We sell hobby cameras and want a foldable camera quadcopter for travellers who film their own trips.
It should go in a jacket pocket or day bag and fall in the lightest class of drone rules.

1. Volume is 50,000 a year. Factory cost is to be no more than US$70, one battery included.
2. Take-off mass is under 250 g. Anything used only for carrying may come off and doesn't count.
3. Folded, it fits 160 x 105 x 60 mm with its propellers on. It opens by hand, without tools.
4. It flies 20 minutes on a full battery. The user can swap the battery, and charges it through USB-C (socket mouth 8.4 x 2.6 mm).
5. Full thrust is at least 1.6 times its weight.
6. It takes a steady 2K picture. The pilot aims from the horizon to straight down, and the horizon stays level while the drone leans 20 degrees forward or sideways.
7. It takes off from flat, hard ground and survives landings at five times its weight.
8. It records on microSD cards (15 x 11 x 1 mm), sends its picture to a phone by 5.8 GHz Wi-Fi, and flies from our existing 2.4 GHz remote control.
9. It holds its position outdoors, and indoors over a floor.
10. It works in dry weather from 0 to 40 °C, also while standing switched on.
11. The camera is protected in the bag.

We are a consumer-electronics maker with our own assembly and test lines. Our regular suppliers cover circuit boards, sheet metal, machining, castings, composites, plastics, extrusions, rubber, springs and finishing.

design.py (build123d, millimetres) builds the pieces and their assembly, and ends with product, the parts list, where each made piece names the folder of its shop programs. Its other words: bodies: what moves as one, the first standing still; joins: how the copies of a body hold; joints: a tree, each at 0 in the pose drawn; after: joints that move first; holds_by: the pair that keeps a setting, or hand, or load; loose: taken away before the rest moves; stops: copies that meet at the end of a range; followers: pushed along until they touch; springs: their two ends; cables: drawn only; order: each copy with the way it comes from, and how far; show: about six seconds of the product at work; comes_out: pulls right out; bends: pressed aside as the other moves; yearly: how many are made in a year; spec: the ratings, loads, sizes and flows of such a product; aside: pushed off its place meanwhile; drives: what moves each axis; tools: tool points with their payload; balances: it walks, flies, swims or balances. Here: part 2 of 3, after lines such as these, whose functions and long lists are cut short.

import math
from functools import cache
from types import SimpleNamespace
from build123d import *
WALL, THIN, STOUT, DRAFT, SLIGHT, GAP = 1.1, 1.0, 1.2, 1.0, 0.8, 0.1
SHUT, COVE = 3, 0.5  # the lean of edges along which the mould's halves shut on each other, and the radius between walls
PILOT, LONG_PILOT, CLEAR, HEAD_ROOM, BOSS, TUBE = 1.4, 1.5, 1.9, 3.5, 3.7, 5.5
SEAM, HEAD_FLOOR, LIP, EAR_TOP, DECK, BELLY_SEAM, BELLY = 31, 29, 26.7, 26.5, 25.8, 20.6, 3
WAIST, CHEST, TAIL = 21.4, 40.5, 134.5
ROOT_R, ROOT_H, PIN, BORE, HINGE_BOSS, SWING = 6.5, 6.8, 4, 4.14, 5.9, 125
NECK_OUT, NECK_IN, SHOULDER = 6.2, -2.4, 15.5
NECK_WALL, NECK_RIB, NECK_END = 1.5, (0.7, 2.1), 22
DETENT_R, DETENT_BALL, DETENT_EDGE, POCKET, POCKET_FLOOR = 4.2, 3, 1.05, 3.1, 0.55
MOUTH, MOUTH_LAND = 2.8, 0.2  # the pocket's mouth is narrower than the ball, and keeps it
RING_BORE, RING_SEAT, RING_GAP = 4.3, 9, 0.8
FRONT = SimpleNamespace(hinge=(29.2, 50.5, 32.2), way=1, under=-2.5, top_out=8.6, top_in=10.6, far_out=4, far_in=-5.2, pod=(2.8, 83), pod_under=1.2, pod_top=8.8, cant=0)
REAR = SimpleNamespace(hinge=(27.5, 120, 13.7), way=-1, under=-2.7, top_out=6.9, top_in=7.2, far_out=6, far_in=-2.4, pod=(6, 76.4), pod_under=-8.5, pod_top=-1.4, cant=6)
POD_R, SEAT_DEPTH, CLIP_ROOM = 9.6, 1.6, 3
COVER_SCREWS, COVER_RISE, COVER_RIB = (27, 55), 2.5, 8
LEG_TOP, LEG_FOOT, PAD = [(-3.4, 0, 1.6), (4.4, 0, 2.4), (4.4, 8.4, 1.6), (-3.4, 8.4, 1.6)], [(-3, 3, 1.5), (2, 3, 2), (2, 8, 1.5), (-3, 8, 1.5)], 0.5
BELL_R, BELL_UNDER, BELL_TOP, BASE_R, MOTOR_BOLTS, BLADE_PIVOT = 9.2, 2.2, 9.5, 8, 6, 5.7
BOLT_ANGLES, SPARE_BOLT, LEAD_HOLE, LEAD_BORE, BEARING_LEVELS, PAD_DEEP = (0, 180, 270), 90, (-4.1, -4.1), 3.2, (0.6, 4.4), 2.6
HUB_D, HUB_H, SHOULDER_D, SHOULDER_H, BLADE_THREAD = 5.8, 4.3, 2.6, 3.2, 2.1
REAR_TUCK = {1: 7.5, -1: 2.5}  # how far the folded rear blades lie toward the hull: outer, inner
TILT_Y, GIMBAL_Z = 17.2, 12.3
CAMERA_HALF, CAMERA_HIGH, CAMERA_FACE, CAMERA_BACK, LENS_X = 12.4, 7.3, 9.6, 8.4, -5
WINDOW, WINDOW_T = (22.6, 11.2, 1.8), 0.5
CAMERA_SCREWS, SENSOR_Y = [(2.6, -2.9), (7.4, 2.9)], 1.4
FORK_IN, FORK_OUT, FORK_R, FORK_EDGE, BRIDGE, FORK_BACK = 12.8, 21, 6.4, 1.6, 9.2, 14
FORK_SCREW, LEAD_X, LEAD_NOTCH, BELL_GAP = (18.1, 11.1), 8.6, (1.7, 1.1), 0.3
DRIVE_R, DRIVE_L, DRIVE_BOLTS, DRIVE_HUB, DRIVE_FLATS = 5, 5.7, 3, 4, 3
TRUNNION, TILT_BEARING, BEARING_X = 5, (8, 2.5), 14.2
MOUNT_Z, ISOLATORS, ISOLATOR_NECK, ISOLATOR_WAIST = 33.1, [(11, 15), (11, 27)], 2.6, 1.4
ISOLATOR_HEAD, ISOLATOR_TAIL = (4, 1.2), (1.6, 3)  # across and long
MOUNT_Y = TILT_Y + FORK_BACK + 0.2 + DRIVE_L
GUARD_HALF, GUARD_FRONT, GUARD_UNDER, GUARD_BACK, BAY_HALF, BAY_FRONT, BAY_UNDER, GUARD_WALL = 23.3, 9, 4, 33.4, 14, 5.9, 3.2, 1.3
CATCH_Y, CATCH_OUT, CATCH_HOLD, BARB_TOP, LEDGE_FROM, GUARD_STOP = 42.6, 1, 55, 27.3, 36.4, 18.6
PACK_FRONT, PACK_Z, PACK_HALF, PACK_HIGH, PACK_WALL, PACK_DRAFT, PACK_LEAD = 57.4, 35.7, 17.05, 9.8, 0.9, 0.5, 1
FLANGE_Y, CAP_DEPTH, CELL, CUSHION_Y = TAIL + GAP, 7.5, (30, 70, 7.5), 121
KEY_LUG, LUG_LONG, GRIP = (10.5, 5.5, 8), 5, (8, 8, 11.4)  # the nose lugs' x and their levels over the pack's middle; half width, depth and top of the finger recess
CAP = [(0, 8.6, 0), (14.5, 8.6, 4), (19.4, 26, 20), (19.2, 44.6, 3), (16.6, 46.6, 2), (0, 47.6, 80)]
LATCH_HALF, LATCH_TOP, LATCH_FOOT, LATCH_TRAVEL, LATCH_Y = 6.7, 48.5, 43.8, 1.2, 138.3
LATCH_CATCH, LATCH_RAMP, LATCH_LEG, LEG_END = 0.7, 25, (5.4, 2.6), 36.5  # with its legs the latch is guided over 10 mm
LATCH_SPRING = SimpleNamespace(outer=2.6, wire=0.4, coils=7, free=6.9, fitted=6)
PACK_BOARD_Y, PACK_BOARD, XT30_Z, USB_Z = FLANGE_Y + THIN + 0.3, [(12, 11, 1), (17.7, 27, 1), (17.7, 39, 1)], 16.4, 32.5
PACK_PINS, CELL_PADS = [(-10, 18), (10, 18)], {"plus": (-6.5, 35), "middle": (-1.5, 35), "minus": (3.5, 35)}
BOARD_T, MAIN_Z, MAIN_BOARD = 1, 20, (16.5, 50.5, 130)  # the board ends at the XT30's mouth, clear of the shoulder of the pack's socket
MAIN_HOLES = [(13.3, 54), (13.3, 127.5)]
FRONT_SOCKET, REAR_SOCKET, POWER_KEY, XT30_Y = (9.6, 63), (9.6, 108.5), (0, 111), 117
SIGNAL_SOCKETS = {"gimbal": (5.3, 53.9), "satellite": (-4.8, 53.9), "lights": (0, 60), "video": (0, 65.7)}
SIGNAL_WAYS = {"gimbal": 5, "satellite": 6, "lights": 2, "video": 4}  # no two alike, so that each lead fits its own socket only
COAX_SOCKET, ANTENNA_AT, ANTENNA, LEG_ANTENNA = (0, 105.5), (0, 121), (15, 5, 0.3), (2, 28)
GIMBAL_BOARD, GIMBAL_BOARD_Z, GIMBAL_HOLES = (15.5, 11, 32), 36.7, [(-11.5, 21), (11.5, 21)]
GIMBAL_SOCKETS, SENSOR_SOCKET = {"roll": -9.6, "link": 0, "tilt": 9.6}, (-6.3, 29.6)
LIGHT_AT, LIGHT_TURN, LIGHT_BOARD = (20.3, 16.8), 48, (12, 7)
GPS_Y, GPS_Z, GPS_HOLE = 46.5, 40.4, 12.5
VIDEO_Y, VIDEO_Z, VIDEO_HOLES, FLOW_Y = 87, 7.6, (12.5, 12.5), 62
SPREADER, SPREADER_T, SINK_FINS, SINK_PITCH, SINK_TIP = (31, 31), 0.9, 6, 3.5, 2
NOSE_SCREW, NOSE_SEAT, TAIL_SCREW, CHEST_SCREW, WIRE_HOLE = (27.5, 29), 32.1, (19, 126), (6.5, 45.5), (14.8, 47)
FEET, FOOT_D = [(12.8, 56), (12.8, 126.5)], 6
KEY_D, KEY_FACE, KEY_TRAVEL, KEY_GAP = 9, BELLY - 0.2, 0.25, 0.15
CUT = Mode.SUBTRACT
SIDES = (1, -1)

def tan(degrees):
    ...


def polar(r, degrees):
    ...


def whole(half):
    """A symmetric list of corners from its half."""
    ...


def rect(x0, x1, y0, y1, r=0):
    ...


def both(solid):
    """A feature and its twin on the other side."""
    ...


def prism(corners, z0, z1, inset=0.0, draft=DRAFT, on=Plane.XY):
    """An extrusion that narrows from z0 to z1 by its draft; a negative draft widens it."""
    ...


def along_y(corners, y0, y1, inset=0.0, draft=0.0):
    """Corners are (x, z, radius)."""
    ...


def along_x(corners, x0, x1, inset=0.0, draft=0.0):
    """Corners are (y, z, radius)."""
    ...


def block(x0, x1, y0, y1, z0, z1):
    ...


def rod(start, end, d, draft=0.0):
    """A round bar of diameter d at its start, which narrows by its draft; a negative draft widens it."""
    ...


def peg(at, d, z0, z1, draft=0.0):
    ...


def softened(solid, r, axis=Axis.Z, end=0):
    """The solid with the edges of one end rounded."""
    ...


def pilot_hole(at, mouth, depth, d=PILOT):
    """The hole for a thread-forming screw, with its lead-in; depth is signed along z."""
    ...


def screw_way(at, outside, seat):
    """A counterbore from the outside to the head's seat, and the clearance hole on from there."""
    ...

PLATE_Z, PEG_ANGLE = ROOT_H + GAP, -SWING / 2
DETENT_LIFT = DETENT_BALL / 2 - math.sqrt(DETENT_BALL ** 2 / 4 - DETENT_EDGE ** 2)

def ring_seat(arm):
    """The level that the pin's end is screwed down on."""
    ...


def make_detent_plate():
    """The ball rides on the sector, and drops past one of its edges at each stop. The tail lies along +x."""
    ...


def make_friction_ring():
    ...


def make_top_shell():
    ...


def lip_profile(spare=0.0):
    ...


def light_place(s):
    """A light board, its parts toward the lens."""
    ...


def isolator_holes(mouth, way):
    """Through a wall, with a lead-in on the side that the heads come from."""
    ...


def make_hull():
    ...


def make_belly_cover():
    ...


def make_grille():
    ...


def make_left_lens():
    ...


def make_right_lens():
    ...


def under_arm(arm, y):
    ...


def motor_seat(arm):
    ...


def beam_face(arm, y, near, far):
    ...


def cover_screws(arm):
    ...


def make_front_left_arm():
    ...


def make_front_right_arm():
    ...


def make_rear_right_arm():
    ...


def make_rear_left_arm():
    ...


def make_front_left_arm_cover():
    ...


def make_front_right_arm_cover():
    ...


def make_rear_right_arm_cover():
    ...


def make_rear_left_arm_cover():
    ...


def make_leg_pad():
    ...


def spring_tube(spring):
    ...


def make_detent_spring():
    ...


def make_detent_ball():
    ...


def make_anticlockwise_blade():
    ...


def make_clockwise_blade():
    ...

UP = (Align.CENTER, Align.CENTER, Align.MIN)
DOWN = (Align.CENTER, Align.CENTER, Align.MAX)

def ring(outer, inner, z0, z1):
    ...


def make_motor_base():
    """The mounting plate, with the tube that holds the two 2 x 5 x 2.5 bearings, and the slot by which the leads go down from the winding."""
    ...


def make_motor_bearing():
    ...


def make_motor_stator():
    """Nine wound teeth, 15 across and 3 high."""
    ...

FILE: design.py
def make_motor_bell():
    """Steel ring with twelve magnets."""
    magnet = ring(2 * BELL_R - 1, 15.4, 2.6, 6.2) & block(0, 10, -1.7, 1.7, 0, 8)
    with BuildPart() as bell:
        add(ring(2 * BELL_R, 2 * BELL_R - 1.2, BELL_UNDER, BELL_TOP - 0.1))
        chamfer(bell.edges().filter_by(GeomType.CIRCLE).group_by(SortBy.RADIUS)[-1], 0.2)
        with PolarLocations(0, 12):
            add(magnet)
    return bell.part


def make_motor_cap():
    """The bell's top: a bridge with two blind tapped pads between two windows."""
    with BuildPart() as cap:
        add(ring(2 * BELL_R - 1.2, 14.4, BELL_TOP - 1.2, BELL_TOP))
        add([block(-8, 8, -2, 2, BELL_TOP - 1.2, BELL_TOP), peg((0, 0), 6, BELL_TOP - 1.2, BELL_TOP), peg((0, 0), 3, BEARING_LEVELS[1] + 2.55, BELL_TOP)])
        with Locations((BLADE_PIVOT, 0, BELL_TOP), (-BLADE_PIVOT, 0, BELL_TOP)):
            Cylinder(2.6, PAD_DEEP + 0.3, align=DOWN)
            Hole(1, PAD_DEEP)
        with Locations((0, 0, BELL_TOP)):
            Hole(1, 3)
    return cap.part


def make_motor_shaft():
    """With its retaining clip."""
    with BuildPart() as shaft:
        add([peg((0, 0), 2, -0.4, BELL_TOP + 0.3), peg((0, 0), 3.8, BEARING_LEVELS[0] - 0.45, BEARING_LEVELS[0] - 0.05)])
        chamfer(shaft.edges().sort_by(Axis.Z)[-1], 0.2)
    return shaft.part


def cross_recess(top, wide):
    return [prism(rect(-wide / 2, wide / 2, -0.25, 0.25), top, top - 0.6, 0, 15).rotate(Axis.Z, a) for a in (0, 90)]


def make_blade_screw():
    """M2 shoulder screw, from the face under its head."""
    with BuildPart() as screw:
        Cylinder(1.95, 0.9, align=UP)
        fillet(screw.edges().sort_by(Axis.Z)[-1], 0.25)
        Cylinder(SHOULDER_D / 2, SHOULDER_H, align=DOWN)
        Cylinder(1, SHOULDER_H + BLADE_THREAD, align=DOWN)
        add(cross_recess(0.9, 2.2), mode=CUT)
    return screw.part


def pan_screw(d, length, point):
    with BuildPart() as screw:
        Cylinder(1.6, 1.3, align=UP)
        fillet(screw.edges().sort_by(Axis.Z)[-1], 0.6)
        Cylinder(d / 2, length - point, align=DOWN)
        with Locations((0, 0, point - length)):
            Cone(max(d / 2 - point, 0.15), d / 2, point, align=DOWN)
        add(cross_recess(1.3, 1.7), mode=CUT)
    return screw.part


def make_motor_screw():
    return pan_screw(1.6, 3, 0.2)


@cache
def make_tapping_screw(length):
    return pan_screw(1.7, length, 1.3)


# ---------------------------------------------------------------- camera and gimbal, drawn about the point where their axes cross

CAMERA_FACE_PLAN = rect(-CAMERA_HALF, CAMERA_HALF, -CAMERA_HIGH, CAMERA_HIGH, 3)


def flatted(start, end, across):
    """A gimbal motor's hub with its two flats, which face along the axis named by across."""
    half = [20, 20, 20]
    half["xyz".index(across)] = DRIVE_FLATS / 2
    middle = (Vector(start) + Vector(end)) / 2
    return rod(start, end, DRIVE_HUB) & Pos(middle) * block(-half[0], half[0], -half[1], half[1], -half[2], half[2])


def camera_pivots(way):
    """Half of the hollow trunnion and of its shoulder, for the shell on that side of the axis; then what is cut: the trunnion's bore and the tilt hub's hole."""
    side = block(-30, 30, 0, way * 10, -10, 10)
    solids = [rod((-CAMERA_HALF + 0.5, 0, 0), (-BEARING_X - TILT_BEARING[1], 0, 0), TRUNNION - 0.05) & side, rod((-CAMERA_HALF + 0.5, 0, 0), (-BEARING_X, 0, 0), TRUNNION + 0.8) & side]
    holes = [rod((-CAMERA_HALF + 2, 0, 0), (-20, 0, 0), TRUNNION - 2 * STOUT), flatted((9, 0, 0), (14, 0, 0), "z")]
    return solids, holes


def make_camera_front():
    solids, holes = camera_pivots(-1)
    with BuildPart() as front:
        add(softened(along_y(CAMERA_FACE_PLAN, 0, -CAMERA_FACE, 0, DRAFT), 0.5, Axis.Y))
        add(along_y(CAMERA_FACE_PLAN, 0, -CAMERA_FACE + WINDOW_T + STOUT, STOUT, DRAFT), mode=CUT)
        add(along_y(rect(-WINDOW[0] / 2, WINDOW[0] / 2, -WINDOW[1] / 2, WINDOW[1] / 2, WINDOW[2]), -CAMERA_FACE, -CAMERA_FACE + WINDOW_T, -GAP), mode=CUT)
        add([rod((LENS_X, -CAMERA_FACE + WINDOW_T, 0), (LENS_X, -CAMERA_FACE + WINDOW_T + 0.6, 0), 8.6, 45), rod((LENS_X, -CAMERA_FACE, 0), (LENS_X, -5, 0), 7.4)], mode=CUT)
        # Trunnion, hub seat and bosses
        add(solids + [along_y(rect(10.2, CAMERA_HALF - 0.5, -2.5, 2.5), 0, -CAMERA_FACE + 1, 0, -SLIGHT)])
        add(holes, mode=CUT)
        for x, z in CAMERA_SCREWS:
            add(rod((x, SENSOR_Y, z), (x, -CAMERA_FACE + 1, z), BOSS, -SLIGHT))
            add(rod((x, SENSOR_Y, z), (x, -5, z), PILOT, SLIGHT), mode=CUT)
    return front.part


def camera_back_body(depth=0.0):
    side = along_x([(-5, -CAMERA_HIGH - 0.1, 0), (CAMERA_BACK, -CAMERA_HIGH - 0.1, 6), (CAMERA_BACK, CAMERA_HIGH + 0.1, 6), (-5, CAMERA_HIGH + 0.1, 0)], -20, 20, depth)
    return along_y(CAMERA_FACE_PLAN, 0, 10, depth, DRAFT) & side


def make_camera_back():
    solids, holes = camera_pivots(1)
    seat = SENSOR_Y + BOARD_T
    with BuildPart() as back:
        add(camera_back_body())
        add(camera_back_body(STOUT), mode=CUT)
        # Trunnion and screw tubes
        add(solids)
        add(holes, mode=CUT)
        for x, z in CAMERA_SCREWS:
            add(rod((x, seat, z), (x, 10, z), TUBE + 0.2, -SLIGHT) & camera_back_body(THIN / 2))
            add([rod((x, seat + STOUT, z), (x, 10, z), HEAD_ROOM - 0.1, -SLIGHT), rod((x, seat, z), (x, 10, z), CLEAR)], mode=CUT)
    return back.part


def make_camera_window():
    with BuildPart() as window:
        with BuildSketch():
            RectangleRounded(*WINDOW)
        extrude(amount=WINDOW_T)
    return window.part


def make_camera_module():
    """Bought: 2K image sensor and inertial sensor on a board, with an M7 lens that sees 70 degrees across the corners, and so not the front blades."""
    with BuildPart() as module:
        add(along_y(rect(-9.8, 9.8, -5.2, 5.2, 1), SENSOR_Y, SENSOR_Y + BOARD_T))
        add([along_y(rect(LENS_X - 4, LENS_X + 4, -4, 4, 1), SENSOR_Y, -2), rod((LENS_X, -2, 0), (LENS_X, -8.5, 0), 7), block(-7.5, -1.5, SENSOR_Y + BOARD_T, SENSOR_Y + 2.2, -2.5, 2.5)])
        add(rod((LENS_X, -8.5, 0), (LENS_X, -7.8, 0), 5.6, 60), mode=CUT)
        add(Pos(LENS_X, -6.2, 0) * Solid.make_sphere(2.2))
        add([rod((x, 0, z), (x, 4, z), CLEAR) for x, z in CAMERA_SCREWS], mode=CUT)
        add(block(-10, -8.2, SENSOR_Y, 3, -1.6, 1.6), mode=CUT)
    return module.part


FORK_PLAN = whole([(FORK_IN, BRIDGE, 0), (FORK_IN, -FORK_R - 3, 0), (FORK_OUT, -FORK_R - 3, 0), (FORK_OUT, FORK_BACK, 3)])


def fork_body(depth=0.0):
    """The fork's upper half: two round-nosed housings and their bridge."""
    side = along_x([(-FORK_R, -FORK_R - 1, 0), (20, -FORK_R - 1, 0), (20, FORK_R, 0), (-FORK_R, FORK_R, FORK_R)], -30, 30, depth)
    body = (prism(FORK_PLAN, -bool(depth), FORK_R + 1, depth, SLIGHT) & side).solid()
    rim = [edge for edge in body.edges() if abs(edge.center().X) > FORK_OUT - depth - 0.2 and edge.bounding_box().max.Z > FORK_R - depth - 0.01 and edge.bounding_box().size.Y > 5]
    return body.fillet(FORK_EDGE - depth, rim)


def lead_notches(spare=0.0):
    """In the seam behind the bridge, so that the leads are laid in with their plugs on."""
    wide, high = LEAD_NOTCH
    return both(along_y(rect(LEAD_X - wide, LEAD_X + wide, -high, high, 1), FORK_BACK - 2, FORK_BACK + 3, -spare))


def fork_half():
    """What both halves share: cradles for tilt motor, bearing and roll hub, room for the tilt motor's bell and leads."""
    outer, width = TILT_BEARING
    stator = FORK_OUT - WALL
    cradles = [prism(rect(stator - 1.9, stator + 0.5, -7, DRIVE_R + STOUT), 0, 7, 0, -SLIGHT), prism(rect(-BEARING_X - width - STOUT, -FORK_IN - 0.5, -7, outer / 2 + STOUT), 0, 7, 0, -SLIGHT),
               prism(rect(-3.2, 3.2, BRIDGE + 0.5, FORK_BACK - 0.5), 0, 7, 0, -SLIGHT) - prism(rect(-2, 2, BRIDGE + 1.9, FORK_BACK - STOUT), -1, 7, 0, SLIGHT)]
    half = (fork_body() - fork_body(STOUT)).fuse(*(cradle & fork_body(THIN / 2) for cradle in cradles))
    return half.cut(rod((stator, 0, 0), (stator - 3, 0, 0), 2 * DRIVE_R + 0.04), rod((FORK_IN - 1, 0, 0), (FORK_IN + 2, 0, 0), DRIVE_HUB + 0.8),
                    rod((-BEARING_X, 0, 0), (-BEARING_X - width, 0, 0), outer), rod((-FORK_IN + 1, 0, 0), (-BEARING_X - width - 2, 0, 0), outer - 1.2),
                    rod((stator - DRIVE_L - BELL_GAP, 0, 0), (stator - DRIVE_L + 1, 0, 0), 2 * DRIVE_R + BELL_GAP), block(stator - 3, stator - GAP, DRIVE_R - 1, DRIVE_R + 2, -1, LEAD_NOTCH[1]),
                    flatted((0, BRIDGE + STOUT, 0), (0, FORK_BACK + 1, 0), "x"), *lead_notches())


def fork_corner(d):
    """A screw's boss, joined to both walls of its corner."""
    x, y = FORK_SCREW
    return prism([(x - d / 2, y - d / 2, d / 2), (30, y - d / 2, 0), (30, 30, 0), (x - d / 2, 30, 0)], 0, FORK_R, 0, -SLIGHT) & fork_body(THIN / 2)


def make_upper_fork():
    with BuildPart() as fork:
        add(fork_half())
        add(both(fork_corner(BOSS).cut(*pilot_hole(FORK_SCREW, 0, FORK_R - STOUT))))
    return fork.part


def make_lower_fork():
    with BuildPart() as fork:
        add(fork_half().mirror(Plane.XY))
        add(both(fork_corner(TUBE + 0.2).mirror(Plane.XY)))
        add([hole for way in screw_way(FORK_SCREW, -FORK_R - 1, -WALL) for hole in both(way)], mode=CUT)
    return fork.part


def make_gimbal_stator():
    """Bought gimbal motor with Hall sensors: base, bearing tube and winding."""
    with BuildPart() as stator:
        Cylinder(DRIVE_R, 2, align=UP)
        Cylinder(3.7, 4.5, align=UP)
        add([peg((0, 0), 1.56, 0, 5), peg((0, 0), 2.8, 0, 0.7), *both(peg((DRIVE_BOLTS, 0), 1.6, 0, 2.4))], mode=CUT)
    return stator.part


def make_gimbal_rotor():
    with BuildPart() as rotor:
        add(peg((0, 0), 2 * DRIVE_R - 0.2, 2.2, DRIVE_L) - peg((0, 0), 7.8, 2.2, 4.8))
        add([peg((0, 0), 1.5, 0.2, 5.5), peg((0, 0), 2.5, 0.2, 0.65), peg((0, 0), 2.4, 4.55, 5.5), flatted((0, 0, DRIVE_L), (0, 0, DRIVE_L + 3.7), "x")])
    return rotor.part


def make_bearing_outer_ring():  # MR85
    with BuildPart() as outer:
        add(ring(TILT_BEARING[0], 6.1, 0, TILT_BEARING[1]))
    return outer.part


def make_bearing_inner_ring():
    with BuildPart() as inner:
        add(ring(6, TRUNNION, 0, TILT_BEARING[1]))
    return inner.part


MOTOR_FACE = rect(-7, 7, GIMBAL_Z - 7, GIMBAL_Z + 5.4)


def make_gimbal_mount():
    (x, y0), (_, y1) = ISOLATORS
    top, back = MOUNT_Z + WALL, MOUNT_Y + WALL
    plate = whole([(x + 3.2, y0 - 3.2, 3), (x + 3.2, y1 + 3.2, 3), (6, y1 + 3.2, 1), (6, back + 0.3, 0)])
    with BuildPart() as mount:
        add(prism(plate, top, MOUNT_Z))
        add(prism(rect(-6, 6, 16, 26, 2), MOUNT_Z - 1, top + 1), mode=CUT)
        # The leg that carries the roll motor, stiffened by two ribs
        add(prism(rect(-5.9, 5.9, MOUNT_Y - 0.24, back + 0.18), MOUNT_Z, GIMBAL_Z - 5.6, 0, 0.5))
        rib = along_x([(MOUNT_Y - 4.6, MOUNT_Z, 0), (MOUNT_Y + 0.3, MOUNT_Z, 0), (MOUNT_Y + 0.3, GIMBAL_Z + 6.5, 0), (MOUNT_Y - 0.6, GIMBAL_Z + 6.5, 0)], 0, 6)
        add(both(rib & prism(rect(4, 5.4, 0, 50), MOUNT_Z, GIMBAL_Z, 0, 0.5)))
        add(along_y(MOTOR_FACE, MOUNT_Y - 2, MOUNT_Y), mode=CUT)
        add(both(rod((DRIVE_BOLTS, MOUNT_Y - 1, GIMBAL_Z), (DRIVE_BOLTS, back + 1, GIMBAL_Z), 1.8)), mode=CUT)
        add(isolator_holes(MOUNT_Z, 1), mode=CUT)
        for at in GIMBAL_HOLES:
            add([peg(at, BOSS, top, GIMBAL_BOARD_Z, DRAFT), peg(at, BOSS, MOUNT_Z, MOUNT_Z - THIN, DRAFT)])
            add(pilot_hole(at, GIMBAL_BOARD_Z, MOUNT_Z - THIN - GIMBAL_BOARD_Z), mode=CUT)
    return mount.part


def isolator_body(upper_tail):
    """A bobbin of 30 Shore A silicone with a neck for the head's floor and one for the mount, from the floor's underside; each head is drawn through its hole by a tail.
    On four waists the gimbal rings at about 60 Hz, well under the rotors' 145."""
    low, high, neck, lip = WALL, MOUNT_Z - HEAD_FLOOR, ISOLATOR_NECK / 2, 0.55
    head, cone, tail = ISOLATOR_HEAD[0] / 2, ISOLATOR_HEAD[1], ISOLATOR_TAIL[0] / 2
    bottom, top = -cone - ISOLATOR_TAIL[1], high + WALL + cone
    with BuildPart() as isolator:
        with BuildSketch(Plane.XZ):
            with BuildLine():
                Polyline((neck, low + lip), (head, low + lip), (head, low), (neck, low), (neck, 0), (head, 0), (tail, -cone), (tail, bottom), (0, bottom),
                         (0, top + upper_tail), (tail, top + upper_tail), (tail, top), (head, high + WALL), (neck, high + WALL), (neck, high), (head, high), (head, high - lip), (neck, high - lip))
                ThreePointArc((neck, high - lip), (ISOLATOR_WAIST / 2, (low + high) / 2), (neck, low + lip))
            make_face()
        revolve(axis=Axis.Z)
    return isolator.part


def make_isolator():  # its upper tail is snipped off before the gimbal board goes on
    return isolator_body(0.2)


def guard_body(depth=0.0):
    top = HEAD_FLOOR - GAP + bool(depth)
    wings = softened(prism(rect(-GUARD_HALF, GUARD_HALF, GUARD_FRONT, 60, 4.2), top, GUARD_UNDER + depth, depth, SLIGHT), 3.6 - depth)
    lean = (top - BAY_UNDER) * tan(SLIGHT)
    bay = along_y(whole([(BAY_HALF - lean, BAY_UNDER, 5), (BAY_HALF, top + depth, 0)]), 0, 61, depth) & prism(rect(-30, 30, BAY_FRONT, 70), top + 1, 0, depth, SLIGHT)
    front = bay.faces().sort_by(Axis.Y)[0]
    bay = bay.solid().fillet(2 - depth, front.edges().sort_by(Axis.Z)[:-1])
    return wings.fuse(bay)


GUARD_END = [(CATCH_Y + 4 + (35 - BELLY_SEAM) * tan(SHUT), 35, 0), (CATCH_Y + 4, BELLY_SEAM + GAP, 0), (GUARD_BACK + BELLY_SEAM * tan(SHUT), BELLY_SEAM + GAP, 2), (GUARD_BACK, 2, 6),
             (GUARD_BACK - 12, 2, 0), (GUARD_BACK - 12, 0, 0), (70, 0, 0), (70, 35, 0)]


def make_camera_guard():
    inner = GUARD_HALF - GUARD_WALL
    with BuildPart() as guard:
        add(guard_body())
        add([guard_body(GUARD_WALL), along_x(GUARD_END, -30, 30), along_y(lip_profile(0.2), 0, 15)], mode=CUT)
        # A pocket for each of the hull's catches, the barb that snaps behind it, and a stop on the chest
        foot, tip, root = BELLY_SEAM + GAP, WAIST + 0.05, WAIST + CATCH_OUT + GAP
        face = [(root, CATCH_Y - 0.15, 0), (tip, CATCH_Y - 0.15 + (root - tip) / tan(CATCH_HOLD), 0)]
        add(both(prism([(tip, CATCH_Y - 2, 0), (root - GAP, CATCH_Y - 0.8, 0), (root - GAP, CATCH_Y + 0.4, 0), (tip, CATCH_Y + 0.4, 0)], foot - 1, HEAD_FLOOR, 0, -SLIGHT)), mode=CUT)
        barb = [(root + GAP, CATCH_Y - 0.15, 0), *face, (tip, CATCH_Y + 1.3, 0), (root, CATCH_Y + 3.9, 0), (root + GAP, CATCH_Y + 3.9, 0)]  # its back lies inside the wall, up to its top
        add(both(prism(barb, foot, BARB_TOP, 0, SLIGHT)))
        add(both(prism(rect(GUARD_STOP, inner + 0.5, CHEST - GUARD_WALL - 0.05, CHEST - 0.05), foot, BARB_TOP, 0, SLIGHT)))
    return guard.part


# ---------------------------------------------------------------- battery

SLEEVE = rect(-PACK_HALF, PACK_HALF, PACK_Z - PACK_HIGH, PACK_Z + PACK_HIGH, 2)
CAP_Y = FLANGE_Y + THIN
USB_HALF, USB_DEEP, USB_LEGS = 4.6, 3.4, 4.3  # USB-C receptacle, mouth 8.4 x 2.6
SHELF, LATCH_BACK = LATCH_TOP - STOUT - LATCH_SPRING.fitted, 2 * LATCH_Y - CAP_Y - GAP
CELL_Y = PACK_FRONT + 2 * THIN + CELL[1] / 2
CELL_END, TAB_RISE = CELL_Y + CELL[1] / 2, (2.4, 0.7, -2)


def latch_way(y0, y1, spare=0.0):
    """The notch in which the latch's hook sinks."""
    return along_y(rect(-4 - GAP, 4 + GAP, LATCH_FOOT - LATCH_TRAVEL, 52), y0, y1, -spare, -SHUT)


def leg_vents(spare=0.0):
    """Room for the charging socket's legs, through which the pack also vents."""
    return [along_y(rect(15, 17.6, USB_Z + s * USB_LEGS - 0.9, USB_Z + s * USB_LEGS + 0.9), FLANGE_Y - spare, CAP_Y + 1, -spare) for s in SIDES]


def sleeve(start, end, inset, lead):
    """The tapered sleeve or its core, with a chamfer round the nose."""
    body = along_y(SLEEVE, start, end, inset, PACK_DRAFT)
    return body.chamfer(lead, None, body.faces().sort_by(Axis.Y)[0].edges())


def make_battery_case():
    board = PACK_BOARD_Y
    with BuildPart() as case:
        add([sleeve(FLANGE_Y, PACK_FRONT, 0, PACK_LEAD), along_y(whole(CAP), CAP_Y, FLANGE_Y)])
        add(both(along_y(rect(KEY_LUG[0], KEY_LUG[0] + STOUT, PACK_Z + KEY_LUG[1], PACK_Z + KEY_LUG[2]), PACK_FRONT, PACK_FRONT - LUG_LONG, 0, SLIGHT)))
        add([sleeve(CAP_Y, PACK_FRONT + THIN, PACK_WALL - 0.01, 0.4 * PACK_LEAD), latch_way(TAIL - 5.5, CAP_Y + 1), *leg_vents()], mode=CUT)
        add(along_y(rect(-5.4, 5.4, XT30_Z - 2.8, XT30_Z + 2.8, 0.5), FLANGE_Y - 1, CAP_Y + 1), mode=CUT)
        # Pads and pins for the board, and the tongue that closes the socket's notch
        for x, z in PACK_PINS:
            add([rod((x, CAP_Y, z), (x, board, z), 3), rod((x, board, z), (x, board + BOARD_T + 0.8, z), 1.5)])
        add(along_y(rect(18.2, 19.2, USB_Z - USB_HALF, USB_Z + USB_HALF), CAP_Y, board + BOARD_T - GAP))
    return case.part


def cap_body(depth=0.0):
    back = CAP_Y + CAP_DEPTH
    plan = prism([(-25, CAP_Y - 3, 0), (25, CAP_Y - 3, 0), (25, back - 3, 0), (11, back, 40), (-11, back, 40), (-25, back - 3, 0)], 0, 55, depth, 0)
    body = (along_y(whole(CAP), CAP_Y - bool(depth), back + 1, depth - bool(depth) * tan(7), 7) & plan).solid()
    return body.fillet(COVE, [edge for edge in body.edges() if edge.bounding_box().min.Y > CAP_Y + 1]) if depth == WALL else body


def cap_notches(spare=0.0):
    return [along_y(rect(-LATCH_HALF, LATCH_HALF, 45, 52), LATCH_BACK + GAP + spare, CAP_Y - 1, spare * tan(SHUT) - GAP, -SHUT),
            along_y(rect(16.5, 22, USB_Z - USB_HALF, USB_Z + USB_HALF), PACK_BOARD_Y + BOARD_T + USB_DEEP + spare, CAP_Y - 1, spare * tan(SHUT), -SHUT)]


def make_battery_cap():
    back = CAP_Y + CAP_DEPTH - 0.5
    with BuildPart() as cap:
        add(cap_body())
        add([cap_body(WALL), *cap_notches()], mode=CUT)
        # The spring's shelf; the latch's upper and lower stops, of which the lower also back the board; the rails behind the latch; and posts on the board
        side, stop = LATCH_HALF + 0.15, LATCH_FOOT - LATCH_TRAVEL - 0.04
        lower = along_y(rect(side, side + STOUT, PACK_BOARD[-1][1] - 1.8, stop), CAP_Y, back, 0, -0.6) - block(0, 20, CAP_Y, PACK_BOARD_Y + BOARD_T, 0, PACK_BOARD[-1][1] + 0.2)
        ribs = [along_y(rect(-3.5, 3.5, SHELF - STOUT, SHELF), CAP_Y, back, 0, -SLIGHT), *both(along_y(rect(side, side + 1.8, LATCH_FOOT + STOUT, 48), CAP_Y, back, 0, -SLIGHT)),
                *both(lower), *both(along_y(rect(LATCH_LEG[0], side + 0.3, LEG_END - LATCH_TRAVEL - 0.5, 48), LATCH_BACK + GAP, back))]
        ribs += [rod((x, PACK_BOARD_Y + BOARD_T, z), (x, back, z), 4, -SLIGHT) - rod((x, 130, z), (x, back - 1.5, z), 1.6) for x, z in PACK_PINS]
        add([rib & cap_body(THIN / 2) for rib in ribs])
    return cap.part


def make_battery_latch():
    front, back, hook = CAP_Y + GAP, LATCH_BACK, TAIL - WALL - 0.6
    arm, catch, nose = LATCH_FOOT + STOUT, PACK_Z + PACK_HIGH + GAP + LATCH_CATCH, hook - 3
    with BuildPart() as latch:
        add(softened(prism(rect(-LATCH_HALF, LATCH_HALF, front, back, 0.6), LATCH_FOOT, LATCH_TOP), 0.3, end=-1))
        # Legs, lugs, hook with its lead-in, and the spring's socket
        add(both(prism(rect(LATCH_LEG[0], LATCH_HALF - GAP, back - LATCH_LEG[1], back), LATCH_FOOT, LEG_END, 0, 0.6)))
        add(block(-LATCH_HALF - 1.2, LATCH_HALF + 1.2, front + 0.6, back - 0.6, LATCH_FOOT, LATCH_FOOT + STOUT))
        add(along_x([(front + 0.5, LATCH_FOOT, 0), (front + 0.5, arm, 0), (hook, arm, 0), (hook - 0.02, catch, 0), (hook - 0.5, catch, 0), (nose, catch - 2.5 * tan(LATCH_RAMP), 0), (nose + 0.02, LATCH_FOOT, 0)], -4, 4))
        add([peg((0, LATCH_Y), LATCH_SPRING.outer + 0.3, LATCH_FOOT, LATCH_TOP - STOUT, SLIGHT), *both(prism(rect(2.7, LATCH_LEG[0] - GAP, front + STOUT, back - STOUT), LATCH_FOOT, LATCH_TOP - STOUT))], mode=CUT)
    return latch.part


def make_latch_spring():
    return spring_tube(LATCH_SPRING)


def make_cell_holder():
    """A plate on the cells' ends that keeps their tabs apart. Its legs stand on the board, and its fingers guide the latch's legs from the front."""
    face, edge = CELL_END + WALL, PACK_BOARD[-1][1]
    half, foot = PACK_HALF - PACK_WALL - 0.2, PACK_Z - PACK_HIGH + PACK_WALL + 0.2
    with BuildPart() as holder:
        add(along_y(rect(-half, half, foot, LATCH_FOOT - LATCH_TRAVEL - 0.4, 1.5), face, CELL_END))
        add(both(along_y(rect(9.2, 9.2 + STOUT, foot + 1, edge), face, PACK_BOARD_Y, 0, SLIGHT)))
        add(both(along_y(rect(4.2, LATCH_HALF - GAP, edge + 0.2, edge + 1.6), face, LATCH_BACK - LATCH_LEG[1] - 0.05, 0, SLIGHT)))
        add([along_y(rect(-x - 1.7, -x + 1.7, z + rise - 1.7, z + rise + 1.4, 0.8), CELL_END - 1, face + 1) for (x, z), rise in zip(CELL_PADS.values(), TAB_RISE)], mode=CUT)
    return holder.part


def make_cell():
    with BuildPart() as cell:
        Box(*CELL)
        fillet(cell.edges().filter_by(Axis.Y), 1.5)
    return cell.part


def make_cell_pad():
    with BuildPart() as pad:
        with BuildSketch():
            RectangleRounded(*CELL_PAD, 1)
        extrude(amount=THIN)
    return pad.part



def board(corners, holes, d):
    with BuildPart() as bare:
        add(prism(corners, 0, BOARD_T, 0, 0))
        if holes:
            with Locations(*[(x, y, BOARD_T) for x, y in holes]):
                Hole(d / 2)
    return bare.part


MAIN_OUTLINE, MAIN_SCREWS = rect(-MAIN_BOARD[0], MAIN_BOARD[0], *MAIN_BOARD[1:], 2), [(s * x, y) for x, y in MAIN_HOLES for s in SIDES]
GIMBAL_OUTLINE = whole([(GIMBAL_BOARD[0] - 3, GIMBAL_BOARD[1], 1), (GIMBAL_BOARD[0], GIMBAL_BOARD[1] + 4, 1), (GIMBAL_BOARD[0], GIMBAL_BOARD[2], 1)])
LIGHT_OUTLINE = rect(-LIGHT_BOARD[0] / 2, LIGHT_BOARD[0] / 2, -LIGHT_BOARD[1] / 2, LIGHT_BOARD[1] / 2, 0.5)
LIGHT_PADS, PIN_HOLE = [(-1.4, -1.6), (1.4, -1.6)], 1.6
CELL_PAD, FOOT_H = (28, 13), BELLY


def make_main_board():
    return board(MAIN_OUTLINE, MAIN_SCREWS, CLEAR)


def make_gimbal_board():
    return board(GIMBAL_OUTLINE, GIMBAL_HOLES, CLEAR)


def make_light_board():
    return board(LIGHT_OUTLINE, [], 0)


def make_battery_board():
    return board(whole(PACK_BOARD), PACK_PINS, PIN_HOLE)


def socket(wide, deep, high):
    """An upright socket with its keyed plug in it."""
    with BuildPart() as pair:
        Box(wide, deep, high - 1, align=UP)
        Box(wide - 1.6, deep - 1, high, align=UP)
        add(block(-0.6, 0.6, deep / 2 - 1, deep / 2 + 0.4, 1, high))
    return pair.part


MOTOR_PLUG, SIGNAL_PLUG, SIDE_PLUG, SENSOR_PLUG = (8.8, 6.4, 7.1), (2.9, 5), (4.8, 2.9), (2.7, 1.75)


def make_motor_plug():
    return socket(*MOTOR_PLUG)


def make_signal_plug(lead):
    """An upright JST SH socket, its ways 1 apart."""
    return socket(SIGNAL_WAYS[lead] + 2, *SIGNAL_PLUG)


def make_sensor_plug():
    """A JST SUR socket, its plug entering from +y; the plug, 4.4 x 1.4, passes through the tilt bearing."""
    with BuildPart() as pair:
        add([block(-3, 3, -1.2, 1.7, 0, SENSOR_PLUG[1]), block(-2.2, 2.2, 0, SENSOR_PLUG[0], 0.2, 1.6)])
    return pair.part


@cache
def make_side_plug(ways):
    """A JST SH socket that lies on the board, its plug entering from -y."""
    deep, high = SIDE_PLUG
    with BuildPart() as pair:
        add([block(-ways / 2 - 1, ways / 2 + 1, -deep / 2 + 0.6, deep / 2, 0, high), block(-ways / 2 - 0.5, ways / 2 + 0.5, -deep / 2 - 0.8, 0, 0.4, high - 0.3)])
    return pair.part


XT30, XT30_LONG, XT30_DEEP = [(-5.1, -2.6, 1.6), (5.1, -2.6, 0.3), (5.1, 2.6, 0.3), (-5.1, 2.6, 1.6)], 13, 6.4  # XT30, keyed by its round side, which is the minus

XT30_FACE = XT30_Y + XT30_LONG + 0.3  # the pack stops on its flange, not on the plug


def make_battery_plug():
    """XT30PW-M, lying on the board, from its solder pins."""
    with BuildPart() as plug:
        add(along_y(XT30, 0, XT30_LONG))
        add(along_y(XT30, XT30_LONG - XT30_DEEP, XT30_LONG, 0.6), mode=CUT)
        chamfer(plug.faces().sort_by(Axis.Y)[-1].inner_wires()[0].edges(), 0.3)
        add(both(rod((2.5, 1, 0), (2.5, XT30_LONG - 1, 0), 2)))
    return plug.part


def make_battery_socket():
    """XT30UPB-F, from the face that meets the plug."""
    with BuildPart() as jack:
        add([along_y(XT30, 0, PACK_BOARD_Y - XT30_FACE), along_y(XT30, 0, -XT30_DEEP + 0.7, 0.7), along_y(XT30, -XT30_DEEP + 0.7, -XT30_DEEP + 0.3, 0.7, 45)])
        add(both(rod((2.5, 0, 0), (2.5, -XT30_DEEP, 0), 2.02)), mode=CUT)
    return jack.part


SWITCH_BODY, SWITCH_HIGH = 1.8, 2.5


def make_power_switch():
    with BuildPart() as switch:
        Box(4.2, 3.2, SWITCH_BODY, align=UP)
        add(peg((0, 0), 2.1, 1 - KEY_TRAVEL, SWITCH_BODY), mode=CUT)
    return switch.part


def make_switch_plunger():
    with BuildPart() as plunger:
        add(peg((0, 0), 2, 1, SWITCH_HIGH))
    return plunger.part


def make_power_button():
    flange = BELLY + WALL + 1.5
    with BuildPart() as button:
        add([peg((0, 0), KEY_D, flange, KEY_FACE, DRAFT), peg((0, 0), KEY_D + 2, flange, flange + THIN)])
        chamfer(button.edges().sort_by(Axis.Z)[0], 0.3)
        add(peg((0, 0), KEY_D - 2 * STOUT, flange + THIN, KEY_FACE + STOUT, DRAFT), mode=CUT)
        add(peg((0, 0), 2.6, KEY_FACE + STOUT, MAIN_Z - BOARD_T - SWITCH_HIGH - KEY_GAP, DRAFT))
    return button.part


VIDEO_SCREWS, VIDEO_TOP = [(dx * VIDEO_HOLES[0], dy * VIDEO_HOLES[1]) for dx in SIDES for dy in SIDES], 1.8
SPREADER_HOLE, THERMAL_PAD = 2, (12, 12, 0.5)


def spreader_section():
    """Corners (x, z) of the extrusion: a base with tapered fins under it."""
    half, tip = SPREADER[0] / 2, SINK_TIP - VIDEO_Z
    fins = [((k - (SINK_FINS - 1) / 2) * SINK_PITCH + dx, z) for k in range(SINK_FINS) for dx, z in ((-0.5, 0), (-0.4, tip), (0.4, tip), (0.5, 0))]
    return [(-half, SPREADER_T), (-half, 0), *fins, (half, 0), (half, SPREADER_T)]


def make_heat_spreader():
    with BuildPart() as spreader:
        with BuildSketch(Plane.XZ):
            Polygon(*spreader_section(), align=None)
        extrude(amount=SPREADER[1] / 2, both=True)
        with Locations(*[(x, y, SPREADER_T) for x, y in VIDEO_SCREWS]):
            Hole(SPREADER_HOLE / 2)
    return spreader.part


def make_thermal_pad():
    with BuildPart() as pad:
        Box(*THERMAL_PAD, align=UP)
    return pad.part


def make_video_module():
    """Bought: encoder under the board; radio, card holder and three sockets on top."""
    with BuildPart() as module:
        add([prism(rect(-15, 15, -15, 15, 1.5), 1, VIDEO_TOP, 0, 0), block(10, 19.5, -7, 7, 1, VIDEO_TOP), block(-6, 6, -6, 6, 0.8 * THERMAL_PAD[2], 1), *(peg(at, 3.6, 0, 1) for at in VIDEO_SCREWS)])
        add([block(7, 19.5, -6, 6, VIDEO_TOP, VIDEO_TOP + 1.6), block(-12, 0, -3, 9, VIDEO_TOP, VIDEO_TOP + 1.8), peg((3, 12), 2, VIDEO_TOP, VIDEO_TOP + 1.6)])
        add([block(x - 2.8, x + 2.8, -15, -11, VIDEO_TOP, VIDEO_TOP + 2.4) for x in (-6.5, 0, 6.5)])
        add([block(9, 20, -5.6, 5.6, VIDEO_TOP + 0.3, VIDEO_TOP + 1.3), *(peg(at, CLEAR, 0, 2) for at in VIDEO_SCREWS)], mode=CUT)
    return module.part


def make_satellite_module():
    """Bought: receiver and compass under a 15 mm ceramic patch, from the board's top."""
    with BuildPart() as module:
        add([prism(rect(-10, 10, -8.5, 8.5, 1), -0.8, 0, 0, 0), prism(rect(-GPS_HOLE - 2.4, GPS_HOLE + 2.4, -2.4, 2.4, 2), -0.8, 0, 0, 0)])
        add([prism(rect(-7.5, 7.5, -7.5, 7.5, 1.5), 0, 4, 0, 0), block(-2, 8, -5, 5, -2.6, -0.8), block(-8.5, -4, -3, 3, -3.4, -0.8)])
        add(both(peg((GPS_HOLE, 0), CLEAR, -1, 1)), mode=CUT)
    return module.part


def make_flow_camera():
    with BuildPart() as module:
        add([peg((0, 0), 7, 0.4, 2.9), block(-5, 5, -5, 5, 2.9, 3.7), block(1, 5, 1.5, 5, 3.7, 5.5)])
    return module.part


FLOW_WINDOW = 7


def make_flow_window():
    with BuildPart() as window:
        Cylinder(FLOW_WINDOW / 2, WINDOW_T, align=UP)
    return window.part


def make_antenna():
    with BuildPart() as antenna:
        Box(*ANTENNA, align=UP)
    return antenna.part


def make_leg_antenna():
    with BuildPart() as antenna:
        Cylinder(LEG_ANTENNA[0] / 2, LEG_ANTENNA[1], align=UP)
    return antenna.part


def make_foot():
    with BuildPart() as foot:
        Cone(0.42 * FOOT_D, FOOT_D / 2, FOOT_H, align=DOWN)
    return foot.part


# ---------------------------------------------------------------- where things stand

CORNERS = {"front left": (FRONT, 1), "front right": (FRONT, -1), "rear left": (REAR, 1), "rear right": (REAR, -1)}
CLOCKWISE, ANTICLOCKWISE = ("front left", "rear right"), ("front right", "rear left")
GIMBAL, FLIP = Pos(0, TILT_Y, GIMBAL_Z), Rot(0, 180, 0)
MAIN_PLACE, UNDER_MAIN = Pos(0, 0, MAIN_Z) * FLIP, MAIN_Z - BOARD_T
PACK_PLACE = Pos(0, PACK_BOARD_Y, 0) * Plane(origin=(0, 0, 0), x_dir=(-1, 0, 0), z_dir=(0, 1, 0)).location
ROLL_DRIVE = Pos(0, MOUNT_Y, GIMBAL_Z) * Rot(90, 0, 0)
TILT_DRIVE = GIMBAL * Pos(FORK_OUT - WALL, 0, 0) * Rot(0, -90, 0)
TILT_SEAT = GIMBAL * Pos(-BEARING_X, 0, 0) * Rot(0, -90, 0)
GIMBAL_TOP, GIMBAL_PLUG_Y = GIMBAL_BOARD_Z + BOARD_T, GIMBAL_BOARD[2] - 3.3
BALL_Z, BALL_KEPT = PLATE_Z - DETENT_BALL / 2 + DETENT_LIFT, ROOT_H - MOUTH_LAND - math.sqrt(DETENT_BALL ** 2 - MOUTH ** 2) / 2


def arm_place(corner):
    arm, s = CORNERS[corner]
    return Pos(s * arm.hinge[0], *arm.hinge[1:]) * Rot(0, 0, 90 - 90 * arm.way)


def on_arm(corner, across, along, z):
    """A point of the arm as drawn, in the product."""
    arm, s = CORNERS[corner]
    return Vector(s * (arm.hinge[0] + across), arm.hinge[1] + arm.way * along, arm.hinge[2] + z)


def plate_place(corner):
    arm, s = CORNERS[corner]
    return Pos(on_arm(corner, 0, 0, PLATE_Z)) * Rot(0, 0, 90 - 90 * s + s * arm.way * PEG_ANGLE)


def motor_place(corner):
    arm, s = CORNERS[corner]
    return arm_place(corner) * Pos((s * arm.way - 1) * arm.pod[0], 0, 0) * motor_seat(arm).location


def base_place(corner):
    """On a mirrored arm the motor is turned a quarter, so that its slot lies over the leads' hole."""
    arm, s = CORNERS[corner]
    return motor_place(corner) * Rot(0, 0, 45 - 45 * s * arm.way)


def tuck(corner, k):
    arm, s = CORNERS[corner]
    return s * REAR_TUCK[-s * k] if arm is REAR else 0


def pivot_place(corner, k, z):
    return motor_place(corner) * Pos(k * BLADE_PIVOT, 0, BELL_TOP + z)


def blade_places(corners):
    return [pivot_place(c, k, 0.05) * Rot(0, 0, 180 + tuck(c, k)) for c in corners for k in SIDES]


def signal_place(lead):
    return Pos(*SIGNAL_SOCKETS[lead], UNDER_MAIN) * FLIP


def twins(at, z):
    return [Pos(s * at[0], at[1], z) for s in SIDES]


def leg_pad_place(corner):
    (x0, y0, _), _, (x1, y1, _), _ = LEG_FOOT
    return Pos(on_arm(corner, FRONT.pod[0] + (x0 + x1) / 2, FRONT.pod[1] + (y0 + y1) / 2, -FRONT.hinge[2]))


def leg_antenna_place():
    return leg_pad_place("front left") * Pos(0, 0, PAD + 3 * STOUT)


def cover_screw_places():
    return [Pos(on_arm(c, *at, under_arm(arm, at[1]) + COVER_RISE - THIN)) * FLIP for c, (arm, _) in CORNERS.items() for at in cover_screws(arm)]


if __name__ == "__main__":
    base, bearing, stator, bell, cap, shaft = make_motor_base(), make_motor_bearing(), make_motor_stator(), make_motor_bell(), make_motor_cap(), make_motor_shaft()
    clockwise, anticlockwise, blade_screw, motor_screw = make_clockwise_blade(), make_anticlockwise_blade(), make_blade_screw(), make_motor_screw()
    spring, ball, leg_pad, foot, isolator, cell = make_detent_spring(), make_detent_ball(), make_leg_pad(), make_foot(), make_isolator(), make_cell()
    gimbal_stator, gimbal_rotor, light_board, motor_plug = make_gimbal_stator(), make_gimbal_rotor(), make_light_board(), make_motor_plug()
    plate, friction_ring, cell_pad = make_detent_plate(), make_friction_ring(), make_cell_pad()
    short, medium, long, longest = (make_tapping_screw(length) for length in (5, 6, 10, 12))
    assembly = Compound(children=[
        Pos() * make_hull(),  # Hull-1
        Pos() * make_top_shell(),  # Top shell-1
        Pos() * make_belly_cover(),  # Belly cover-1
        Pos() * make_grille(),  # Grille-1
        Pos() * make_left_lens(),  # Left lens-1
        Pos() * make_right_lens(),  # Right lens-1
        *[light_place(s) * light_board for s in SIDES],  # Light board
        *[at * FLIP * medium for spot, z in ((NOSE_SCREW, NOSE_SEAT), (CHEST_SCREW, BELLY_SEAM - 2)) for at in twins(spot, z - THIN)],  # Shell screw
        *[at * FLIP * long for arm in (FRONT, REAR) for at in twins(arm.hinge, ring_seat(arm) - THIN)],  # Hinge screw
        *[at * FLIP * longest for at in twins(TAIL_SCREW, DECK - WALL)],  # Tail screw
        *[at * foot for spot in FEET for at in twins(spot, BELLY)],  # Foot
        arm_place("front left") * make_front_left_arm(),  # Front left arm-1
        arm_place("front right") * make_front_right_arm(),  # Front right arm-1
        arm_place("rear left") * make_rear_left_arm(),  # Rear left arm-1
        arm_place("rear right") * make_rear_right_arm(),  # Rear right arm-1
        arm_place("front left") * make_front_left_arm_cover(),  # Front left arm cover-1
        arm_place("front right") * make_front_right_arm_cover(),  # Front right arm cover-1
        arm_place("rear left") * make_rear_left_arm_cover(),  # Rear left arm cover-1
        arm_place("rear right") * make_rear_right_arm_cover(),  # Rear right arm cover-1
        *[leg_pad_place(c) * leg_pad for c in ("front left", "front right")],  # Leg pad
        *[at * short for at in cover_screw_places()],  # Cover screw
        *[Pos(on_arm(c, -DETENT_R, 0, POCKET_FLOOR)) * spring for c in CORNERS],  # Detent spring
        *[Pos(on_arm(c, -DETENT_R, 0, BALL_Z)) * ball for c in CORNERS],  # Detent ball
        *[plate_place(c) * plate for c in CORNERS],  # Detent plate
        *[Pos(on_arm(c, 0, 0, -RING_GAP)) * friction_ring for c in CORNERS],  # Friction ring
        *[base_place(c) * base for c in CORNERS],  # Motor base
        *[motor_place(c) * Pos(0, 0, z) * bearing for c in CORNERS for z in BEARING_LEVELS],  # Motor bearing
        *[motor_place(c) * stator for c in CORNERS],  # Motor stator
        *[motor_place(c) * bell for c in CORNERS],  # Motor bell
        *[motor_place(c) * cap for c in CORNERS],  # Motor cap
        *[motor_place(c) * shaft for c in CORNERS],  # Motor shaft
        *[motor_place(c) * Pos(*polar(MOTOR_BOLTS, a), -WALL) * FLIP * motor_screw for c in CORNERS for a in BOLT_ANGLES],  # Motor screw
        *[at * clockwise for at in blade_places(CLOCKWISE)],  # Clockwise blade
        *[at * anticlockwise for at in blade_places(ANTICLOCKWISE)],  # Anticlockwise blade
        *[pivot_place(c, k, SHOULDER_H) * blade_screw for c in CORNERS for k in SIDES],  # Blade screw
        *[at * isolator for spot in ISOLATORS for at in twins(spot, HEAD_FLOOR)],  # Isolator
        Pos() * make_gimbal_mount(),  # Gimbal mount-1
        Pos(0, 0, GIMBAL_BOARD_Z) * make_gimbal_board(),  # Gimbal board-1
        *[Pos(GIMBAL_SOCKETS[axis], GIMBAL_PLUG_Y, GIMBAL_TOP) * Rot(0, 0, 180) * make_side_plug(7) for axis in ("roll", "tilt")],  # Gimbal motor plug
        Pos(GIMBAL_SOCKETS["link"], GIMBAL_PLUG_Y, GIMBAL_TOP) * Rot(0, 0, 180) * make_side_plug(4),  # Gimbal link plug-1
        Pos(*SENSOR_SOCKET, GIMBAL_BOARD_Z) * FLIP * make_sensor_plug(),  # Sensor plug-1
        *[at * short for at in [Pos(x, y, GIMBAL_TOP) for x, y in GIMBAL_HOLES] + [at * FLIP for at in twins((GPS_HOLE, GPS_Y), GPS_Z - 0.8)]],  # Module screw
        *[at * gimbal_stator for at in (ROLL_DRIVE, TILT_DRIVE)],  # Gimbal stator
        *[at * gimbal_rotor for at in (ROLL_DRIVE, TILT_DRIVE)],  # Gimbal rotor
        *[ROLL_DRIVE * Pos(s * DRIVE_BOLTS, 0, -WALL) * FLIP * motor_screw for s in SIDES],  # Roll motor screw
        GIMBAL * make_upper_fork(),  # Upper fork-1
        GIMBAL * make_lower_fork(),  # Lower fork-1
        TILT_SEAT * make_bearing_outer_ring(),  # Bearing outer ring-1
        TILT_SEAT * make_bearing_inner_ring(),  # Bearing inner ring-1
        GIMBAL * make_camera_front(),  # Camera front-1
        GIMBAL * make_camera_back(),  # Camera back-1
        GIMBAL * make_camera_module(),  # Camera module-1
        GIMBAL * Pos(0, WINDOW_T - CAMERA_FACE, 0) * Rot(90, 0, 0) * make_camera_window(),  # Camera window-1
        *[GIMBAL * at * FLIP * short for at in twins(FORK_SCREW, -WALL)],  # Fork screw
        *[GIMBAL * Pos(x, SENSOR_Y + BOARD_T + STOUT, z) * Rot(-90, 0, 0) * medium for x, z in CAMERA_SCREWS],  # Camera screw
        Pos() * make_camera_guard(),  # Camera guard-1
        MAIN_PLACE * make_main_board(),  # Main board-1
        *[Pos(x, y, UNDER_MAIN) * FLIP * short for x, y in MAIN_SCREWS],  # Board screw
        *[Pos(x, VIDEO_Y + y, VIDEO_Z + SPREADER_T + VIDEO_TOP) * medium for x, y in VIDEO_SCREWS],  # Video screw
        *[at * FLIP * Rot(0, 0, turn) * motor_plug for spot, turn in ((FRONT_SOCKET, 180), (REAR_SOCKET, 0)) for at in twins(spot, UNDER_MAIN)],  # Motor plug
        signal_place("video") * make_signal_plug("video"),  # Signal plug-1
        signal_place("gimbal") * make_signal_plug("gimbal"),  # Gimbal supply plug-1
        signal_place("lights") * make_signal_plug("lights"),  # Light plug-1
        signal_place("satellite") * make_signal_plug("satellite"),  # Satellite plug-1
        Pos(0, XT30_Y, XT30_Z) * make_battery_plug(),  # Battery plug-1
        Pos(*POWER_KEY, UNDER_MAIN) * FLIP * make_power_switch(),  # Power switch-1
        Pos(*POWER_KEY, UNDER_MAIN) * FLIP * make_switch_plunger(),  # Switch plunger-1
        Pos(*POWER_KEY, 0) * make_power_button(),  # Power button-1
        Pos(0, GPS_Y, GPS_Z) * make_satellite_module(),  # Satellite module-1
        Pos(0, VIDEO_Y, VIDEO_Z) * make_heat_spreader(),  # Heat spreader-1
        Pos(0, VIDEO_Y, VIDEO_Z + SPREADER_T) * make_thermal_pad(),  # Thermal pad-1
        Pos(0, VIDEO_Y, VIDEO_Z + SPREADER_T) * make_video_module(),  # Video module-1
        Pos(0, FLOW_Y, BELLY + WALL) * make_flow_camera(),  # Flow camera-1
        Pos(0, FLOW_Y, BELLY) * make_flow_window(),  # Flow window-1
        Pos(*ANTENNA_AT, BELLY + WALL) * make_antenna(),  # Antenna-1
        leg_antenna_place() * make_leg_antenna(),  # Leg antenna-1
        Pos() * make_battery_case(),  # Battery case-1
        Pos() * make_battery_cap(),  # Battery cap-1
        Pos() * make_battery_latch(),  # Battery latch-1
        Pos(0, LATCH_Y, SHELF) * make_latch_spring(),  # Latch spring-1
        Pos(0, PACK_FRONT + THIN, PACK_Z) * Rot(-90, 0, 0) * cell_pad,  # Cell pad-1
        Pos(0, CUSHION_Y, PACK_Z + CELL[2]) * cell_pad,  # Cell pad-2
        Pos(0, CUSHION_Y, PACK_Z - CELL[2] - THIN) * cell_pad,  # Cell pad-3
        *[Pos(0, CELL_Y, PACK_Z + s * CELL[2] / 2) * cell for s in SIDES],  # Cell
        Pos() * make_cell_holder(),  # Cell holder-1
        PACK_PLACE * make_battery_board(),  # Battery board-1
        Pos(0, XT30_FACE, XT30_Z) * make_battery_socket(),  # Battery socket-1
    ])


# ---------------------------------------------------------------- leads; none is shown

def run(stops, r):
    """Points and headings along straights and bends of radius r; each stop is (body, point)."""
    spots = [Vector(p) for _, p in stops]
    ways = [(b - a).normalized() for a, b in zip(spots, spots[1:])]
    path = [(stops[0][0], spots[0], ways[0])]
    for (body, _), spot, a, b in zip(stops[1:], spots[1:], ways, ways[1:]):
        reach = r * tan(a.get_angle(b) / 2)
        path += [(body, spot - a * reach, a)] if (spot - a * reach - path[-1][1]).dot(a) > 0.6 else []
        path.append((body, spot + b * reach, b))
    return path + [(stops[-1][0], spots[-1], ways[-1])]


def cable(path, d, colour):
    return {"d": d, "finish": f"{colour} rubber", "through": [[body, [round(v, 2) for v in spot], [round(v, 3) for v in way]] for body, spot, way in path]}


def strands(path, d, colours):
    """Single wires side by side along one path; None leaves a place free for a wire that joins or leaves the bundle."""
    across = path[0][2].cross(Vector(1, 0.01, 0.02)).normalized()
    apart, wires = 0.53 * d / math.sin(math.pi / len(colours)), [[] for _ in colours]
    for (_, _, last), (body, spot, way) in zip(path[:1] + path, path):
        if last.cross(way).length > 1e-6:
            across = across.rotate(Axis((0, 0, 0), last.cross(way)), last.get_angle(way))
        for k, wire in enumerate(wires):
            wire.append((body, spot + across.rotate(Axis((0, 0, 0), way), 360 * k / len(colours)) * apart, way))
    return [cable(wire, d, colour) for wire, colour in zip(wires, colours) if colour]


def fixed(*points):
    return [("frame", p) for p in points]


def through_arm(corner, lift=0.0):
    """Along the arm's channel and round the hinge pin; lift raises the way in the arm."""
    arm = CORNERS[corner][0]
    channel = [(beam_face(arm, y, NECK_OUT, arm.far_out) - 2.1, y, under_arm(arm, y) + COVER_RISE + 1.2 + lift) for y in (COVER_SCREWS[1], COVER_SCREWS[0])]
    neck = [(3.4, NECK_END, 2.3 + lift), (3.4, 5.5, 2.3 + lift), *((*polar(4.4, a), 2.3 + lift) for a in (20, -20, -60))]
    return [(f"{corner} arm", on_arm(corner, *p)) for p in channel + neck + [(-0.5, -4.5, 2.3 + lift)]]


def motor_leads(corner):
    """From the winding down through the motor's base and seat, through the arm, and in a slack loop to the plug."""
    arm, s = CORNERS[corner]
    plug = UNDER_MAIN - MOTOR_PLUG[2]
    drop = [(f"{corner} arm", on_arm(corner, *motor_seat(arm).from_local_coords((*LEAD_HOLE, z)))) for z in (BELL_UNDER, -3.1)]
    if arm is FRONT:
        rest = [(14.5, 43.8, 34.5), (13.5, 52, 34.2), (18, 52.5, 33), (17.6, 47, 28), (17.2, 47, 8.6), (FRONT_SOCKET[0], FRONT_SOCKET[1], 8), (*FRONT_SOCKET, plug)]
    else:
        rest = [(17.3, 125.7, 15.8), (17.3, 117.5, 13.5), (16.5, 115, 8.2), (*REAR_SOCKET, 8), (*REAR_SOCKET, plug)]
    return strands(run(drop + through_arm(corner) + fixed(*[(s * x, y, z) for x, y, z in rest]), 3), 0.8, ("red", "black", "yellow"))


def aerial_lead():
    """From the antenna in the left leg, under the motor's clip and over its leads, to the main board."""
    corner, (x, y) = "front left", FRONT.pod
    top, level = (leg_antenna_place() * Pos(0, 0, LEG_ANTENNA[1])).position, FRONT.pod_top - SEAT_DEPTH - 2
    leg_way = [top, (top.X, top.Y, FRONT.hinge[2] + level), on_arm(corner, x, y + 1, level), on_arm(corner, x - 2.8, y - 7, level)]
    rest = fixed((16.3, 44.2, 35.5), (16.2, 44, 15), (17.6, 58, 15), (17.6, 100, 15), (COAX_SOCKET[0] + 4, 100, 15), (*COAX_SOCKET, 15), (*COAX_SOCKET, UNDER_MAIN))
    return cable(run([(f"{corner} arm", p) for p in leg_way] + through_arm(corner, 1.4) + rest, 2.5), 0.8, "grey")


def to_socket(at, *points):
    """The last of a lead's way: up into a signal socket of the main board."""
    return fixed(*points, (*at, points[-1][2]), (*at, UNDER_MAIN - SIGNAL_PLUG[1]))


def on_gimbal(body, *points):
    return [(body, (x, TILT_Y + y, GIMBAL_Z + z)) for x, y, z in points]


def out_of_fork(s):
    """From a housing along the bridge, out by the notch in the seam, and in a loop for the roll up to the head's floor."""
    inside = on_gimbal("fork", (s * 15.15, 7.4, 1.5), (s * 15.15, IN_BRIDGE, 1.5), (s * LEAD_X, IN_BRIDGE, 0), (s * LEAD_X, FORK_BACK + 2.6, 0))
    return inside + fixed((s * 15, 35.5, 15), (s * 15, 36, 22), (s * 10.3, 36, 25.5))


def light_leads(s):
    pads = [(light_place(s) * Pos(x, y, 0)).position for x, y in LIGHT_PADS]
    start, back = (pads[0] + pads[1]) / 2, Vector(-s * polar(1, LIGHT_TURN)[1], polar(1, LIGHT_TURN)[0], 0)
    bend = start + back * 3
    stops = fixed(start, bend, (s * 19.2, 30, 33), (s * 15.5, 39, 32), (s * 14.2, 44.3, 32), (s * 14.2, 44.3, 14))
    x, y = SIGNAL_SOCKETS["lights"]
    return strands(run(stops + fixed((s * 7, 57, 11), (x + 0.6 * s, y, 11), (x + 0.6 * s, y, UNDER_MAIN - SIGNAL_PLUG[1])), 2.2), 0.5, ("red", "black"))


PLUG_MOUTH, PLUG_Z, VIDEO_MOUTH, VIDEO_PLUG_Z = GIMBAL_PLUG_Y + SIDE_PLUG[0] / 2 + 0.8, GIMBAL_TOP + 1.5, VIDEO_Y - 15, VIDEO_Z + SPREADER_T + VIDEO_TOP + 1.2
IN_BRIDGE, LOOP_Y, LOOP_Z = (BRIDGE + FORK_BACK) / 2, VIDEO_Y + 10, 15.5
SERIAL_CORES, GIMBAL_CORES, PICTURE_CORES = ("red", "black", "yellow", "white"), ("black",) * 3 + ("orange",) * 4, ("grey",) * 10
CAMERA_WAY = on_gimbal("camera", (-7.5, SENSOR_Y + 1.6, 0), (-9.9, SENSOR_Y + 1.6, 0), (-9.9, 0, 0)) + on_gimbal("fork", (-18.8, 0, 0), (-18.8, 6.6, 1.2)) + out_of_fork(-1)
